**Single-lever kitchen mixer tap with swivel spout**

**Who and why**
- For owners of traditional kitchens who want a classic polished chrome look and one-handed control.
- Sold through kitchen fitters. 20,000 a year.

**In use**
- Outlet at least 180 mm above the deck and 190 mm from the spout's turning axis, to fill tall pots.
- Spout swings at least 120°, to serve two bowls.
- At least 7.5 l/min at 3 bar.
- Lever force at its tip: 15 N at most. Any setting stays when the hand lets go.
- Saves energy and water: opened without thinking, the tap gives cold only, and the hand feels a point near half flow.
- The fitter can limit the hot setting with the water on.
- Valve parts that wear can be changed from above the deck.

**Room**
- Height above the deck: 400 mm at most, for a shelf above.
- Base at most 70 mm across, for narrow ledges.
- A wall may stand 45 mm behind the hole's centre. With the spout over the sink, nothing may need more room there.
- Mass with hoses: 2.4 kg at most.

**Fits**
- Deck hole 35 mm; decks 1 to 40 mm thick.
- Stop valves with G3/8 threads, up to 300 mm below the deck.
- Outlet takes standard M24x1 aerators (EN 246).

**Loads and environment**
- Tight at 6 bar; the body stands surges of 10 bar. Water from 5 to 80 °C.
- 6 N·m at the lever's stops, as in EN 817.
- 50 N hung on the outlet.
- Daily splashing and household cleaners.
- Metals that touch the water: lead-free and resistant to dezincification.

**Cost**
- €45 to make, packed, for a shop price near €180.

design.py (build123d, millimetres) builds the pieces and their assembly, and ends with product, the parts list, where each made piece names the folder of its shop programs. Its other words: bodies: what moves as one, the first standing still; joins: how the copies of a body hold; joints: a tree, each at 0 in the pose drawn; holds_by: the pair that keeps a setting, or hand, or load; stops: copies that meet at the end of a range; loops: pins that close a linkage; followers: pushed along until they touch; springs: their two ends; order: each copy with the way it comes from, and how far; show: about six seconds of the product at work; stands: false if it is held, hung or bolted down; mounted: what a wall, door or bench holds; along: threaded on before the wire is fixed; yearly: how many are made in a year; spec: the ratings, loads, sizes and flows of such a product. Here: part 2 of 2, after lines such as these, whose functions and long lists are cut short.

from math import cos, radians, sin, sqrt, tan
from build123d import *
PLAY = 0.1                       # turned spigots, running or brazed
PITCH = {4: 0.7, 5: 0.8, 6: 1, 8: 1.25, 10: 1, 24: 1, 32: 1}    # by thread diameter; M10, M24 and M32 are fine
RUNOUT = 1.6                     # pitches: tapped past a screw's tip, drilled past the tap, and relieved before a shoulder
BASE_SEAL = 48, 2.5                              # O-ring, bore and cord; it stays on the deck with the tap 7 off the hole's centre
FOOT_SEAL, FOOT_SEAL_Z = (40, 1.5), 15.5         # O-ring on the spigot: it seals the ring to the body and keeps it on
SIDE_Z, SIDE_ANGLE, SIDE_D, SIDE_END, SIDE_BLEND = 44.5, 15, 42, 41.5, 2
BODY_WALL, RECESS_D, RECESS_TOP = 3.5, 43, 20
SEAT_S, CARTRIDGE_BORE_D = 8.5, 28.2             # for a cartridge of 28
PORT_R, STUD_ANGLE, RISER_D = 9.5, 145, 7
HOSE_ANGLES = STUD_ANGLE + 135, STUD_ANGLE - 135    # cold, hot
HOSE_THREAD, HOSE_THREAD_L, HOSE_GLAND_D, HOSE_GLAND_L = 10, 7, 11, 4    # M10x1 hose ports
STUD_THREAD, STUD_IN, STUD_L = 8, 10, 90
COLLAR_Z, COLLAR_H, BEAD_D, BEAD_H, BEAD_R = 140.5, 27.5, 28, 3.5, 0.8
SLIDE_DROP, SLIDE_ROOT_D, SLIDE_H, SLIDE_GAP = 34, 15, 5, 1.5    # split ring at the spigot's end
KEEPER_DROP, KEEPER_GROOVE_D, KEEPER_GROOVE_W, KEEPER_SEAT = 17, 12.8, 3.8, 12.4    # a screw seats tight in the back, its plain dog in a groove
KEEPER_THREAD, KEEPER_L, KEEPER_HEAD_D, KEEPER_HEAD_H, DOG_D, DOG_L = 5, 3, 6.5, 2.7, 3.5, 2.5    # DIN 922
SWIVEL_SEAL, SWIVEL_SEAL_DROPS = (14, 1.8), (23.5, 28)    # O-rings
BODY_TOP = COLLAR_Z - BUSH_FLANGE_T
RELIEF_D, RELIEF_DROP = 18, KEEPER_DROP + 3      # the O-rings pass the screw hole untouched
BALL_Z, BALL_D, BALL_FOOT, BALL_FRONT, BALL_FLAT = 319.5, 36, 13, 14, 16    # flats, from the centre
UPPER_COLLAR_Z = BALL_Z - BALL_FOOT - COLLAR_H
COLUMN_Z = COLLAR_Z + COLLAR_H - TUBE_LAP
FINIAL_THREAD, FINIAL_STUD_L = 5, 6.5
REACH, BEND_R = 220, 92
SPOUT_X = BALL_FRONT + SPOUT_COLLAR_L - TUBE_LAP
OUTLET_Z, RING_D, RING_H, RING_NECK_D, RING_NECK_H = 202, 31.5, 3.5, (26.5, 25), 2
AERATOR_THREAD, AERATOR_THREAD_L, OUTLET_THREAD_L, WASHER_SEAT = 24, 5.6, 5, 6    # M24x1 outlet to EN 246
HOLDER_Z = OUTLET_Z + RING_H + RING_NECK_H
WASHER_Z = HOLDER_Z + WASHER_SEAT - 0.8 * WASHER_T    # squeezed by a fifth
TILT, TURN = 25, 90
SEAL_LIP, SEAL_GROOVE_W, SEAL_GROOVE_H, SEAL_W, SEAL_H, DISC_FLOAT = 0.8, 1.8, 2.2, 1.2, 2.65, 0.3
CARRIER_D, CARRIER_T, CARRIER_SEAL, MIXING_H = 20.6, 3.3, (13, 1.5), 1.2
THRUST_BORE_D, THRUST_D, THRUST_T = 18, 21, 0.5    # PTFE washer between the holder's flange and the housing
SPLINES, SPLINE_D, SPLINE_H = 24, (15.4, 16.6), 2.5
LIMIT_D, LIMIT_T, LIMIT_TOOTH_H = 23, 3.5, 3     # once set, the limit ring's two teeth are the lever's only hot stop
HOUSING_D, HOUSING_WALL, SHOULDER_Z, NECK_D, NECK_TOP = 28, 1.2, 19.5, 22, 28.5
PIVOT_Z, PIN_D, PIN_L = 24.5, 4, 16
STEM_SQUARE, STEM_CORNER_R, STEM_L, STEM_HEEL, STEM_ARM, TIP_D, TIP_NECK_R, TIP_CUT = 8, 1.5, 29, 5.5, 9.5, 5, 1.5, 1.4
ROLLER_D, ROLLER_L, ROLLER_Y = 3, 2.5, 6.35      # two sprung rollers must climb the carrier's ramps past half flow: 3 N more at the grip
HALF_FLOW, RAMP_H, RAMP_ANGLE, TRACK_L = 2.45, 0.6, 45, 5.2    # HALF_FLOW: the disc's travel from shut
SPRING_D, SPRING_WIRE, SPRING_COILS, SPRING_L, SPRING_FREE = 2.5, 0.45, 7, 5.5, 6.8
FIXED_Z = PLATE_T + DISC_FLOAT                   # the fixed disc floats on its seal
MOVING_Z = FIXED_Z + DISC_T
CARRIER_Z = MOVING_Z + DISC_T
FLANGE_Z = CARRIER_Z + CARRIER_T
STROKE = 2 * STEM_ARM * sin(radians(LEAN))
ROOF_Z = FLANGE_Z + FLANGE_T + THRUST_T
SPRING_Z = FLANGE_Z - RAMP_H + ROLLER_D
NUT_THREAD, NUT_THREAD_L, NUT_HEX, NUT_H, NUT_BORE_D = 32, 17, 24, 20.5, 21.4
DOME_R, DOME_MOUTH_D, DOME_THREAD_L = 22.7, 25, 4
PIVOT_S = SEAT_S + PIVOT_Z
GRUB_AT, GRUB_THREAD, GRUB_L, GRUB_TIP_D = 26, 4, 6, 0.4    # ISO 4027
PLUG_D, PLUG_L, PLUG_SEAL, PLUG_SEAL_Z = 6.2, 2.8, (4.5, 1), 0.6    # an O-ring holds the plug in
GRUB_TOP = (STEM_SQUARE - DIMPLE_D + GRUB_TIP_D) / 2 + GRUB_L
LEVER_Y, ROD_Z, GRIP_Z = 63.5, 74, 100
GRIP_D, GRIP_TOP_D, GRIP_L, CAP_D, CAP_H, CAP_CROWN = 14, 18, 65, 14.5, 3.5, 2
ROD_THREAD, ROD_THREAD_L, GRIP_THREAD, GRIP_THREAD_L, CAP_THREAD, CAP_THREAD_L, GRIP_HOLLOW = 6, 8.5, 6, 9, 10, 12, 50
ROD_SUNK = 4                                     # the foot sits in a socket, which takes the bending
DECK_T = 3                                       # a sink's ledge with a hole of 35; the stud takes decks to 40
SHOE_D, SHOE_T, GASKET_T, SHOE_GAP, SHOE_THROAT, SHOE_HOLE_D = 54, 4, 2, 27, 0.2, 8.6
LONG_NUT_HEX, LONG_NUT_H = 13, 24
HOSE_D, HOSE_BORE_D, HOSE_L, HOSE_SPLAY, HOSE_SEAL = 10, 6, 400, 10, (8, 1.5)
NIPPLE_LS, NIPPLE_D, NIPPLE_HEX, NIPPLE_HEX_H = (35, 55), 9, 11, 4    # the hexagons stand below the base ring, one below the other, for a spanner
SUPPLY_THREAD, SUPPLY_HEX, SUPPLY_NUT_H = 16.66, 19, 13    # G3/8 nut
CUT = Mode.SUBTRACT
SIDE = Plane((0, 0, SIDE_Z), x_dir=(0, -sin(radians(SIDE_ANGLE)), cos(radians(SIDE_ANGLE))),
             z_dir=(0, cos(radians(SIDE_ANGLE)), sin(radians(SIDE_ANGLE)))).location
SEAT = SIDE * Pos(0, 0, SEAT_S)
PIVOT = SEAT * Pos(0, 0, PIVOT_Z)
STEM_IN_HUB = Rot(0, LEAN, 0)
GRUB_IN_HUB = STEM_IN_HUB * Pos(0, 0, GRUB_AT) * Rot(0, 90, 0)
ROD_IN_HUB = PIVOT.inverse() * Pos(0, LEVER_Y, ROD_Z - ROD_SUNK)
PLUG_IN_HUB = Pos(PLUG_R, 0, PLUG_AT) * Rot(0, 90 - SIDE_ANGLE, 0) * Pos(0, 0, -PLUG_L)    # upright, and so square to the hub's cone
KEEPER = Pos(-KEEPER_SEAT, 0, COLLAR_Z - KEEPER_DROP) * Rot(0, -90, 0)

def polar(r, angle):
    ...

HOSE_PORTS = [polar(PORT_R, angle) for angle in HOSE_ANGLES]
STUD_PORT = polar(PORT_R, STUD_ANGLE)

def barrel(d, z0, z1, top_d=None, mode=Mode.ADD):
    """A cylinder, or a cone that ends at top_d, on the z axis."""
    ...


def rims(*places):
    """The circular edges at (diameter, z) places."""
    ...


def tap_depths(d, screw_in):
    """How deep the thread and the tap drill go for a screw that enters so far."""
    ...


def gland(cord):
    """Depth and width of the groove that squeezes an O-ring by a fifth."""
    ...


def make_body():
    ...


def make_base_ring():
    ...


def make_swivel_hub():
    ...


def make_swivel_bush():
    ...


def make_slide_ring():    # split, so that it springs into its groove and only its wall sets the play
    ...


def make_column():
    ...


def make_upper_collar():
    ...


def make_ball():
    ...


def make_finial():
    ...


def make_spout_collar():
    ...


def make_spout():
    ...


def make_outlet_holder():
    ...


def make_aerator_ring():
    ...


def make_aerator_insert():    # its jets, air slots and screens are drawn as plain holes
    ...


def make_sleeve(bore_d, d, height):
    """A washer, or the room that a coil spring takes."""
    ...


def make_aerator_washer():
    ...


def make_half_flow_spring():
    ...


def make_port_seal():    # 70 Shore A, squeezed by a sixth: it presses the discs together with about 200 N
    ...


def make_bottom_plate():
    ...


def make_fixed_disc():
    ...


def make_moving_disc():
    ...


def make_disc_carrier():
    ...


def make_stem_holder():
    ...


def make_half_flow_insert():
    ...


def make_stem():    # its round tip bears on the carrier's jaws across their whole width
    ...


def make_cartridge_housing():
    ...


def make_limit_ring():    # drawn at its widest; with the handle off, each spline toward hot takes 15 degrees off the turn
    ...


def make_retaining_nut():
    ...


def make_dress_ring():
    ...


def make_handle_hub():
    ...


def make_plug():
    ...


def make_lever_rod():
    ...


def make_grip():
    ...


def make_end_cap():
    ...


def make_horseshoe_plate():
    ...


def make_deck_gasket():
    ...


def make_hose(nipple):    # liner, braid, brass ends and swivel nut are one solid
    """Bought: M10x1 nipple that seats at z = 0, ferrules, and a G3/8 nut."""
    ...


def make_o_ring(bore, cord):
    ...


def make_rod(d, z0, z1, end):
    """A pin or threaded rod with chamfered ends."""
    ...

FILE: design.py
def make_grub_screw():
    cone = (GRUB_THREAD - GRUB_TIP_D) / 2
    with BuildPart() as screw:
        barrel(GRUB_THREAD, cone - GRUB_L, 0)
        barrel(GRUB_TIP_D, -GRUB_L, cone - GRUB_L, GRUB_THREAD)
        with BuildSketch():
            RegularPolygon(1, 6, major_radius=False)
        extrude(amount=-2, mode=CUT)
    return screw.part

def make_swivel_screw():
    with BuildPart() as screw:
        barrel(KEEPER_HEAD_D, 0, KEEPER_HEAD_H)
        fillet(rims((KEEPER_HEAD_D, KEEPER_HEAD_H)), BEAD_R)
        barrel(KEEPER_THREAD, -KEEPER_L, 0)
        barrel(DOG_D, -KEEPER_L - DOG_L, -KEEPER_L)
        with Locations((0, 0, KEEPER_HEAD_H)):
            Box(KEEPER_HEAD_D, 0.8, KEEPER_HEAD_H, mode=CUT)
    return screw.part


def make_long_nut():
    with BuildPart() as nut:
        with BuildSketch():
            RegularPolygon(LONG_NUT_HEX / 2, 6, major_radius=False)
            Circle(STUD_THREAD / 2, mode=CUT)
        extrude(amount=LONG_NUT_H)
    return nut.part


DECK = Pos(0, 0, HOSE_L - RECESS_TOP)
SHOE_Z = -DECK_T - GASKET_T + 0.3 - SHOE_T    # the gasket is squeezed
SHOE_TURN = Rot(0, 0, STUD_ANGLE - 180)
HOSES = [Pos(*port, RECESS_TOP) * Rot(0, 0, angle) for port, angle in zip(HOSE_PORTS, HOSE_ANGLES)]
SHUT = SEAT * Pos(-STROKE / 2, 0, 0)
SPRINGS = [SEAT * Pos(0, y, SPRING_Z) for y in (ROLLER_Y, -ROLLER_Y)]    # each stands on its roller

if __name__ == "__main__":
    finial, port_seal, roller, spring = make_finial(), make_port_seal(), make_half_flow_insert(), make_half_flow_spring()
    swivel_seal, hose_seal = make_o_ring(*SWIVEL_SEAL), make_o_ring(*HOSE_SEAL)
    assembly = Compound(children=[
        DECK * make_body(),  # Body-1
        DECK * make_base_ring(),  # Base ring-1

        DECK * Pos(0, 0, gland(BASE_SEAL[1])[0] - BASE_SEAL[1] / 2) * make_o_ring(*BASE_SEAL),  # Base O-ring-1
        DECK * Pos(0, 0, FOOT_SEAL_Z) * make_o_ring(*FOOT_SEAL),  # Foot O-ring-1
        DECK * Pos(0, 0, BODY_TOP) * Rot(180, 0, 0) * make_swivel_bush(),  # Swivel bush-1
        DECK * Pos(0, 0, COLLAR_Z) * make_swivel_hub(),  # Swivel hub-1
        *[DECK * Pos(0, 0, COLLAR_Z - drop) * swivel_seal for drop in SWIVEL_SEAL_DROPS],  # Swivel O-ring
        DECK * Pos(0, 0, COLLAR_Z - SLIDE_DROP) * make_slide_ring(),  # Slide ring-1
        DECK * KEEPER * make_swivel_screw(),  # Swivel screw, thread lock-1
        DECK * Pos(0, 0, COLUMN_Z) * make_column(),  # Column-1
        DECK * Pos(0, 0, UPPER_COLLAR_Z) * make_upper_collar(),  # Upper collar-1
        DECK * Pos(0, 0, BALL_Z) * make_ball(),  # Ball elbow-1
        DECK * Pos(0, 0, BALL_Z + BALL_FLAT) * finial,  # Finial-1
        DECK * Pos(-BALL_FLAT, 0, BALL_Z) * Rot(0, -90, 0) * finial,  # Finial-2
        DECK * Pos(BALL_FRONT, 0, BALL_Z) * Rot(0, 90, 0) * make_spout_collar(),  # Spout collar-1
        DECK * Pos(SPOUT_X, 0, BALL_Z) * make_spout(),  # Spout-1
        DECK * Pos(REACH, 0, HOLDER_Z) * make_outlet_holder(),  # Outlet holder-1
        DECK * Pos(REACH, 0, WASHER_Z) * make_aerator_washer(),  # Aerator washer-1
        DECK * Pos(REACH, 0, WASHER_Z) * make_aerator_insert(),  # Aerator insert-1
        DECK * Pos(REACH, 0, OUTLET_Z) * make_aerator_ring(),  # Aerator ring-1
        DECK * SEAT * make_cartridge_housing(),  # Cartridge housing-1
        DECK * SEAT * make_bottom_plate(),  # Bottom plate-1
        *[DECK * SEAT * Pos(0, 0, z) * port_seal for z in (SEAL_GROOVE_H - SEAL_H, FIXED_Z - SEAL_GROOVE_H)],  # Port seal
        DECK * SEAT * Pos(0, 0, FIXED_Z) * make_fixed_disc(),  # Fixed disc-1
        DECK * SHUT * Pos(0, 0, MOVING_Z) * make_moving_disc(),  # Moving disc-1
        DECK * SHUT * Pos(0, 0, CARRIER_Z + gland(CARRIER_SEAL[1])[0] - CARRIER_SEAL[1] / 2) * make_o_ring(*CARRIER_SEAL),  # Carrier O-ring-1
        DECK * SHUT * Pos(0, 0, CARRIER_Z) * make_disc_carrier(),  # Disc carrier-1
        DECK * SEAT * make_stem_holder(),  # Stem holder-1
        DECK * SEAT * Pos(0, 0, ROOF_Z - THRUST_T) * make_sleeve(THRUST_BORE_D, THRUST_D, THRUST_T),  # Thrust washer-1

        *[DECK * place * Pos(0, 0, -ROLLER_D / 2) * Rot(90, 0, 0) * roller for place in SPRINGS],  # Half-flow insert
        *[DECK * place * spring for place in SPRINGS],  # Half-flow spring
        DECK * PIVOT * STEM_IN_HUB * make_stem(),  # Stem-1
        DECK * PIVOT * Rot(90, 0, 0) * Pos(0, 0, -PIN_L / 2) * make_rod(PIN_D, 0, PIN_L, 0.4),  # Pivot pin-1
        DECK * SEAT * Pos(0, 0, NECK_TOP) * make_limit_ring(),  # Limit ring-1
        DECK * SEAT * Pos(0, 0, SHOULDER_Z) * make_retaining_nut(),  # Retaining nut-1
        DECK * PIVOT * make_dress_ring(),  # Dress ring-1
        DECK * PIVOT * make_handle_hub(),  # Handle hub-1
        DECK * PIVOT * GRUB_IN_HUB * Pos(0, 0, GRUB_TOP) * make_grub_screw(),  # Grub screw-1
        DECK * PIVOT * PLUG_IN_HUB * make_plug(),  # Plug-1
        DECK * PIVOT * PLUG_IN_HUB * Pos(0, 0, PLUG_SEAL_Z + gland(PLUG_SEAL[1])[1] / 2) * make_o_ring(*PLUG_SEAL),  # Plug O-ring-1
        DECK * Pos(0, LEVER_Y, ROD_Z) * make_lever_rod(),  # Lever rod-1
        DECK * Pos(0, LEVER_Y, GRIP_Z) * make_grip(),  # Grip-1
        DECK * Pos(0, LEVER_Y, GRIP_Z + GRIP_L) * make_end_cap(),  # End cap-1
        DECK * HOSES[0] * make_hose(NIPPLE_LS[0]),  # Supply hose-1
        DECK * HOSES[1] * make_hose(NIPPLE_LS[1]),  # Long-nipple hose-1
        *[DECK * place * Pos(0, 0, HOSE_GLAND_L / 2) * hose_seal for place in HOSES],  # Hose O-ring
        DECK * Pos(*STUD_PORT, RECESS_TOP + STUD_IN) * make_rod(STUD_THREAD, -STUD_L, 0, 0.6),  # Stud-1
        DECK * Pos(0, 0, -DECK_T - GASKET_T) * SHOE_TURN * make_deck_gasket(),  # Deck gasket-1
        DECK * Pos(0, 0, SHOE_Z) * SHOE_TURN * make_horseshoe_plate(),  # Horseshoe plate-1
        DECK * Pos(*STUD_PORT, SHOE_Z - LONG_NUT_H) * make_long_nut(),  # Long nut-1
    ])


def point(place, frame=DECK):
    return [round(value, 3) for value in (frame * place).position]


def way(place, direction=(0, 0, 1)):
    return [round(value, 5) for value in (place * Pos(*direction)).position - place.position]


def thread(male, d, z0, z1, place=Location(), pitch=None):
    return {"male": male, "d": d, "pitch": pitch or PITCH[d], "from": point(Pos(0, 0, z0), place), "to": point(Pos(0, 0, z1), place)}


def made(name, material, finish, *threads, **more):
    return {name: {"folder": name.lower().replace(" ", "_").replace("-", "_"), "material": material, "finish": finish, **({"threads": list(threads)} if threads else {}), **more}}


def o_ring(size):
    return {"bought": f"ORING {size[0]}x{size[1]}", "material": "rubber EPDM", "finish": "black rubber"}


def hose(nipple):
    return {"bought": f"braided tap hose M10x1 to G3/8, {HOSE_L} long, nipple {nipple}, ends of brass CW724R", "material": "stainless steel 304", "finish": "stainless steel", "grams": 80,
            "threads": [thread(True, HOSE_THREAD, HOSE_GLAND_L, HOSE_GLAND_L + HOSE_THREAD_L),
                        thread(False, SUPPLY_THREAD, -HOSE_L, SUPPLY_NUT_H - HOSE_L - 4, Pos(HOSE_SPLAY, 0, 0), 1.337)]}


def put(copy, direction=None, travel=40):
    return {"put": copy if isinstance(copy, list) else [copy], **({"from": direction, "travel": travel} if direction else {})}


def over_stem(copy, straight):
    """It comes down the leaning stem, and goes the last stretch along the cartridge's axis."""
    return {"put": [copy], "path": [way(SIDE, (0, 0, straight + PLAY)), way(PIVOT * STEM_IN_HUB, (0, 0, STEM_L + 10))]}


BAR = "brass CW724R"
ROD_BAR = "stainless steel 303"    # cold-drawn, to yield at 500 MPa: the slim shank takes 250 at the lever's stops
OUT, IN, ABOVE, BELOW = way(SIDE), way(SIDE, (0, 0, -1)), [0, 0, 1], [0, 0, -1]
GRUB_WAY = way(PIVOT * GRUB_IN_HUB)
SUPPLIES = [point(place * Pos(HOSE_SPLAY, 0, SUPPLY_NUT_H - HOSE_L)) for place in HOSES]

product = {
    "name": "Single-lever kitchen mixer tap with swivel spout",
    "yearly": 20000,
    "pieces": {
        **made("Body", "brass CC768S", "chrome", thread(False, NUT_THREAD, SEAT_S + SHOULDER_Z - RUNOUT, SIDE_END, SIDE),
               thread(False, STUD_THREAD, 0, STUD_IN + RUNOUT, Pos(*STUD_PORT, RECESS_TOP)),
               thread(False, KEEPER_THREAD, RELIEF_D / 2 - KEEPER_SEAT, 0, KEEPER),
               *[thread(False, HOSE_THREAD, HOSE_GLAND_L, HOSE_GLAND_L + HOSE_THREAD_L + RUNOUT, place) for place in HOSES]),
        **made("Base ring", BAR, "chrome"),
        **made("Swivel bush", "acetal (POM)", "light grey plastic"),
        **made("Slide ring", "acetal (POM)", "light grey plastic", flexible=True),
        **made("Swivel hub", BAR, "chrome"),
        **made("Column", "brass C26130", "chrome"),
        **made("Upper collar", BAR, "chrome"),
        **made("Ball elbow", BAR, "chrome", *[thread(False, FINIAL_THREAD, BALL_FLAT - tap_depths(FINIAL_THREAD, FINIAL_STUD_L)[0], BALL_FLAT, Rot(0, turn, 0)) for turn in (0, -90)]),
        **made("Finial", BAR, "chrome", thread(True, FINIAL_THREAD, -FINIAL_STUD_L, 0)),
        **made("Spout collar", BAR, "chrome"),
        **made("Spout", "brass C26130", "chrome"),
        **made("Outlet holder", BAR, "chrome", thread(False, AERATOR_THREAD, 0, OUTLET_THREAD_L)),
        **made("Aerator ring", BAR, "chrome", thread(True, AERATOR_THREAD, RING_H + RING_NECK_H, RING_H + RING_NECK_H + AERATOR_THREAD_L)),
        **made("Aerator washer", "rubber EPDM", "black rubber"),
        **made("Cartridge housing", "PPS-GF40", "#d8c9a0 plastic"),
        **made("Bottom plate", "PPS-GF40", "#d8c9a0 plastic"),
        **made("Port seal", "silicone", "#2f8fd0 plastic"),
        **made("Disc carrier", "acetal (POM)", "white plastic"),
        **made("Stem holder", "PPS-GF40", "black plastic"),
        **made("Half-flow insert", BAR, "brass"),
        **made("Half-flow spring", "stainless spring steel 301", "stainless steel"),
        **made("Stem", BAR, "brass"),
        **made("Limit ring", "PBT-GF30", "red plastic"),
        **made("Retaining nut", BAR, "brass", thread(True, NUT_THREAD, 0, NUT_THREAD_L)),
        **made("Dress ring", BAR, "chrome", thread(False, NUT_THREAD, SIDE_END - PIVOT_S, SIDE_END - PIVOT_S + DOME_THREAD_L)),
        **made("Handle hub", BAR, "chrome", thread(False, ROD_THREAD, -tap_depths(ROD_THREAD, ROD_THREAD_L)[0], 0, ROD_IN_HUB), thread(False, GRUB_THREAD, STEM_SQUARE / 2, GRUB_TOP + 0.5, GRUB_IN_HUB)),
        **made("Plug", BAR, "chrome"),
        **made("Lever rod", ROD_BAR, "chrome", thread(True, ROD_THREAD, -ROD_SUNK - ROD_THREAD_L, -ROD_SUNK),
               thread(True, GRIP_THREAD, GRIP_Z - ROD_Z, GRIP_Z - ROD_Z + GRIP_THREAD_L)),
        **made("Grip", BAR, "chrome", thread(False, GRIP_THREAD, 0, GRIP_L - GRIP_HOLLOW), thread(False, CAP_THREAD, GRIP_L - CAP_THREAD_L - RUNOUT, GRIP_L)),
        **made("End cap", BAR, "chrome", thread(True, CAP_THREAD, -CAP_THREAD_L, 0)),
        **made("Deck gasket", "rubber EPDM", "black rubber"),
        **made("Horseshoe plate", "stainless steel 304", "stainless steel"),
        # a ceramics works makes the discs to these sizes
        "Fixed disc": {"bought": "lapped alumina valve disc, three ports, for a 28 cartridge", "material": "alumina ceramic", "finish": "white", "grams": 4},
        "Moving disc": {"bought": "lapped alumina valve disc, oval opening, for a 28 cartridge", "material": "alumina ceramic", "finish": "white", "grams": 3},
        "Aerator insert": {"bought": "aerator insert for M24, flow class A, 15 l/min at 3 bar", "material": "acetal (POM)", "finish": "grey plastic", "grams": 3},
        "Supply hose": hose(NIPPLE_LS[0]), "Long-nipple hose": hose(NIPPLE_LS[1]),
        "Base O-ring": o_ring(BASE_SEAL), "Swivel O-ring": o_ring(SWIVEL_SEAL), "Carrier O-ring": o_ring(CARRIER_SEAL), "Hose O-ring": o_ring(HOSE_SEAL),
        "Plug O-ring": o_ring(PLUG_SEAL), "Foot O-ring": o_ring(FOOT_SEAL),
        "Thrust washer": {"bought": f"PTFE washer {THRUST_BORE_D}x{THRUST_D}x{THRUST_T}", "material": "PTFE", "finish": "white plastic", "grams": 0.1},
        "Swivel screw, thread lock": {"bought": f"DIN 922 dog-point screw M{KEEPER_THREAD}x{KEEPER_L}x{DOG_L}", "material": "stainless steel 304", "finish": "stainless steel", "grams": 1.3,
                                      "threads": [thread(True, KEEPER_THREAD, -KEEPER_L, 0)]},
        "Grub screw": {"bought": f"ISO 4027 cone-point set screw M{GRUB_THREAD}x{GRUB_L} with locking patch", "material": "stainless steel 304", "finish": "stainless steel", "grams": 0.4,
                       "threads": [thread(True, GRUB_THREAD, (GRUB_THREAD - GRUB_TIP_D) / 2 - GRUB_L, 0)]},
        "Pivot pin": {"bought": f"ISO2338 {PIN_D}x{PIN_L}", "material": "stainless steel 304", "finish": "stainless steel"},
        "Stud": {"bought": f"ROD M{STUD_THREAD}x{STUD_L}", "material": "stainless steel 304", "finish": "stainless steel"},
        "Long nut": {"bought": f"DIN 6334 long nut M{STUD_THREAD}", "material": "brass", "finish": "brass", "grams": 20, "threads": [thread(False, STUD_THREAD, 0, LONG_NUT_H)]},
    },
    "bodies": {
        "body": ["Body-1"],
        "spout": ["Swivel hub-1", "Swivel O-ring-1", "Swivel O-ring-2", "Slide ring-1", "Column-1", "Upper collar-1", "Ball elbow-1", "Finial-1", "Finial-2",
                  "Spout collar-1", "Spout-1", "Outlet holder-1", "Aerator washer-1", "Aerator insert-1", "Aerator ring-1"],
        "holder": ["Stem holder-1", "Limit ring-1", "Thrust washer-1", "Half-flow spring-1", "Half-flow spring-2"],
        "roller 1": ["Half-flow insert-1"], "roller 2": ["Half-flow insert-2"],
        "lever": ["Stem-1", "Pivot pin-1", "Handle hub-1", "Grub screw-1", "Plug-1", "Plug O-ring-1", "Lever rod-1", "Grip-1", "End cap-1"],
        "slider": ["Disc carrier-1", "Carrier O-ring-1", "Moving disc-1"],
    },
    "joins": [
        ["Swivel hub-1", "Column-1", "solder"], ["Column-1", "Upper collar-1", "solder"], ["Upper collar-1", "Ball elbow-1", "solder"],
        ["Ball elbow-1", "Spout collar-1", "solder"], ["Spout collar-1", "Spout-1", "solder"], ["Spout-1", "Outlet holder-1", "solder"],
        ["Bottom plate-1", "Cartridge housing-1", "snap"], ["Limit ring-1", "Stem holder-1", "press"],
        ["Plug O-ring-1", "Handle hub-1", "press"], ["Base O-ring-1", "Base ring-1", "press"], ["Foot O-ring-1", "Body-1", "press"],
        ["Port seal-1", "Bottom plate-1", "press"], ["Port seal-2", "Bottom plate-1", "press"],
        ["Lever rod-1", "Handle hub-1", "glue"], ["Grip-1", "Lever rod-1", "glue"], ["End cap-1", "Grip-1", "glue"],
        ["Finial-1", "Ball elbow-1", "glue"], ["Finial-2", "Ball elbow-1", "glue"],
    ],
    "joints": [    # the port seals press the discs together and the carrier on the holder: that friction keeps flow and temperature
        {"name": "swivel", "type": "hinge", "on": "body", "moves": "spout", "at": point(Pos(0, 0, COLLAR_Z)), "axis": ABOVE, "holds_by": ["Swivel O-ring-1", "Body-1"]},
        {"name": "temperature", "type": "hinge", "on": "body", "moves": "holder", "at": point(PIVOT), "axis": OUT, "range": [0, TURN],
         "holds_by": ["Moving disc-1", "Fixed disc-1"]},
        {"name": "flow", "type": "hinge", "on": "holder", "moves": "lever", "at": point(PIVOT), "axis": [-1, 0, 0], "range": [0, TILT],
         "holds_by": ["Disc carrier-1", "Stem holder-1"]},
        {"name": "disc", "type": "slide", "on": "holder", "moves": "slider", "at": point(SEAT * Pos(0, 0, FLANGE_Z)), "axis": way(SIDE, (1, 0, 0)), "range": [0, STROKE]},
        *[{"name": f"click {n}", "type": "slide", "on": "holder", "moves": f"roller {n}", "at": point(place), "axis": OUT, "range": [0, RAMP_H]} for n, place in enumerate(SPRINGS, 1)],
    ],
    "loops": [{"between": ["slider", "lever"], "type": "slot", "along": OUT, "at": point(PIVOT * STEM_IN_HUB * Pos(0, 0, -STEM_ARM)), "axis": [1, 0, 0]}],
    "stops": [
        {"joint": "flow", "at": 0, "between": ["Stem-1", "Stem holder-1"]}, {"joint": "flow", "at": TILT, "between": ["Stem-1", "Stem holder-1"]},
        {"joint": "temperature", "at": 0, "between": ["Stem holder-1", "Cartridge housing-1"]},
        {"joint": "temperature", "at": TURN, "between": ["Stem holder-1", "Cartridge housing-1"]},
    ],
    "followers": [{"joint": f"click {n}", "between": [f"Half-flow insert-{n}", "Disc carrier-1"], "toward": -1} for n in (1, 2)],
    "springs": [{"copy": f"Half-flow spring-{n}", "from": [f"roller {n}", point(place)], "to": ["holder", point(place * Pos(0, 0, SPRING_L))]} for n, place in enumerate(SPRINGS, 1)],

    "order": [
        {"group": "spout", "steps": [
            put("Swivel hub-1"), put("Column-1", ABOVE), put("Upper collar-1", ABOVE), put("Ball elbow-1", ABOVE),
            put("Spout collar-1", [1, 0, 0]), put("Spout-1", [1, 0, 0]), put("Outlet holder-1", BELOW),
            put("Finial-1", ABOVE), put("Finial-2", [-1, 0, 0]),    # from here on, after brazing and plating
            put("Aerator washer-1", BELOW), put("Aerator insert-1", BELOW), put("Aerator ring-1", BELOW),
            put("Swivel bush-1", BELOW), put("Swivel O-ring-1", BELOW), put("Swivel O-ring-2", BELOW), put("Slide ring-1", BELOW)]},
        {"group": "cartridge", "steps": [
            put("Stem holder-1"), put("Stem-1", way(PIVOT * STEM_IN_HUB)), put("Pivot pin-1", [1, 0, 0]),    # the housing's neck shuts the pin in
            over_stem("Thrust washer-1", NECK_TOP + SPLINE_H + THRUST_T - ROOF_Z), over_stem("Cartridge housing-1", ROOF_Z), over_stem("Limit ring-1", SPLINE_H + LIMIT_TOOTH_H),
            put(["Half-flow spring-1", "Half-flow spring-2"], IN), put(["Half-flow insert-1", "Half-flow insert-2"], IN),
            put("Disc carrier-1", IN), put("Carrier O-ring-1", IN), put("Moving disc-1", IN),
            put("Fixed disc-1", IN), put("Port seal-2", IN), put("Bottom plate-1", IN), put("Port seal-1", IN)]},
        {"group": "handle", "steps": [put("Handle hub-1"), put("Lever rod-1", ABOVE), put("Grip-1", ABOVE), put("End cap-1", ABOVE)]},
        {"group": "plug", "steps": [put("Plug-1"), put("Plug O-ring-1", BELOW, 15)]},
        {"group": "base", "steps": [put("Base ring-1"), put("Foot O-ring-1", ABOVE), put("Base O-ring-1", BELOW)]},
        *[{"group": f"hose {n}", "steps": [put(copy), put(f"Hose O-ring-{n}", ABOVE)]} for n, copy in enumerate(("Supply hose-1", "Long-nipple hose-1"), 1)],
        put("Body-1"), put("@cartridge", OUT, 50), put("Retaining nut-1", OUT), put("Dress ring-1", OUT),
        put("@handle", way(PIVOT * STEM_IN_HUB)), put("Grub screw-1", GRUB_WAY, 15), put("@plug", ABOVE, 15),
        put("@spout", ABOVE, 60), put("Swivel screw, thread lock-1", [-1, 0, 0]),
        put("@base", BELOW), put("@hose 1", BELOW), put("@hose 2", BELOW, 80), put("Stud-1", BELOW),
        # at the sink
        *[{"put": [copy], "path": [[0, 0, RECESS_TOP + STUD_IN - STUD_L + DECK_T - 1], [*polar(SHOE_D, STUD_ANGLE), 0]]} for copy in ("Deck gasket-1", "Horseshoe plate-1")],
        put("Long nut-1", BELOW, 60),
    ],
    "show": [
        {"move": {"flow": TILT}, "seconds": 1}, {"move": {"temperature": TURN}, "seconds": 1.2}, {"move": {"swivel": -70}, "seconds": 1.2},
        {"move": {"swivel": 0}, "seconds": 1.2}, {"move": {"temperature": 0}, "seconds": 1}, {"move": {"flow": 0}, "seconds": 0.8},
    ],
    "stands": False,
    "mounted": ["Base ring-1", "Deck gasket-1"],    # the long nut clamps the sink's deck between these two; the deck isn't drawn
    "spec": {
        "celsius": [5, 80],
        "mates": [["Body-1", "M10x1"], ["Supply hose-1", "G3/8"], ["Long-nipple hose-1", "G3/8"], ["Outlet holder-1", "M24x1"]],
        # mains pressure, a hand's full force at the lever's stops, and 6.4 kg hung on the outlet
        "loads": [{"in": "Body-1", "bar": 10}, {"joint": "flow", "newton_metres": 6}, {"joint": "temperature", "newton_metres": 6},
                  {"on": "Outlet holder-1", "newtons": 63, "way": BELOW}],
        "work": [{"drive": "flow", "by": "hand", "out": "disc", "travel": round(STROKE, 1), "newtons": 60}],
        "flows": [{"of": "water", "bar": 6, "in": supply, "out": point(Pos(REACH, 0, OUTLET_Z + 3)), "bore": 2,
                   "open": {"flow": TILT, "temperature": turn}, "shut": {"flow": 0, "temperature": turn}} for supply, turn in zip(SUPPLIES, (0, TURN))],
    },
}
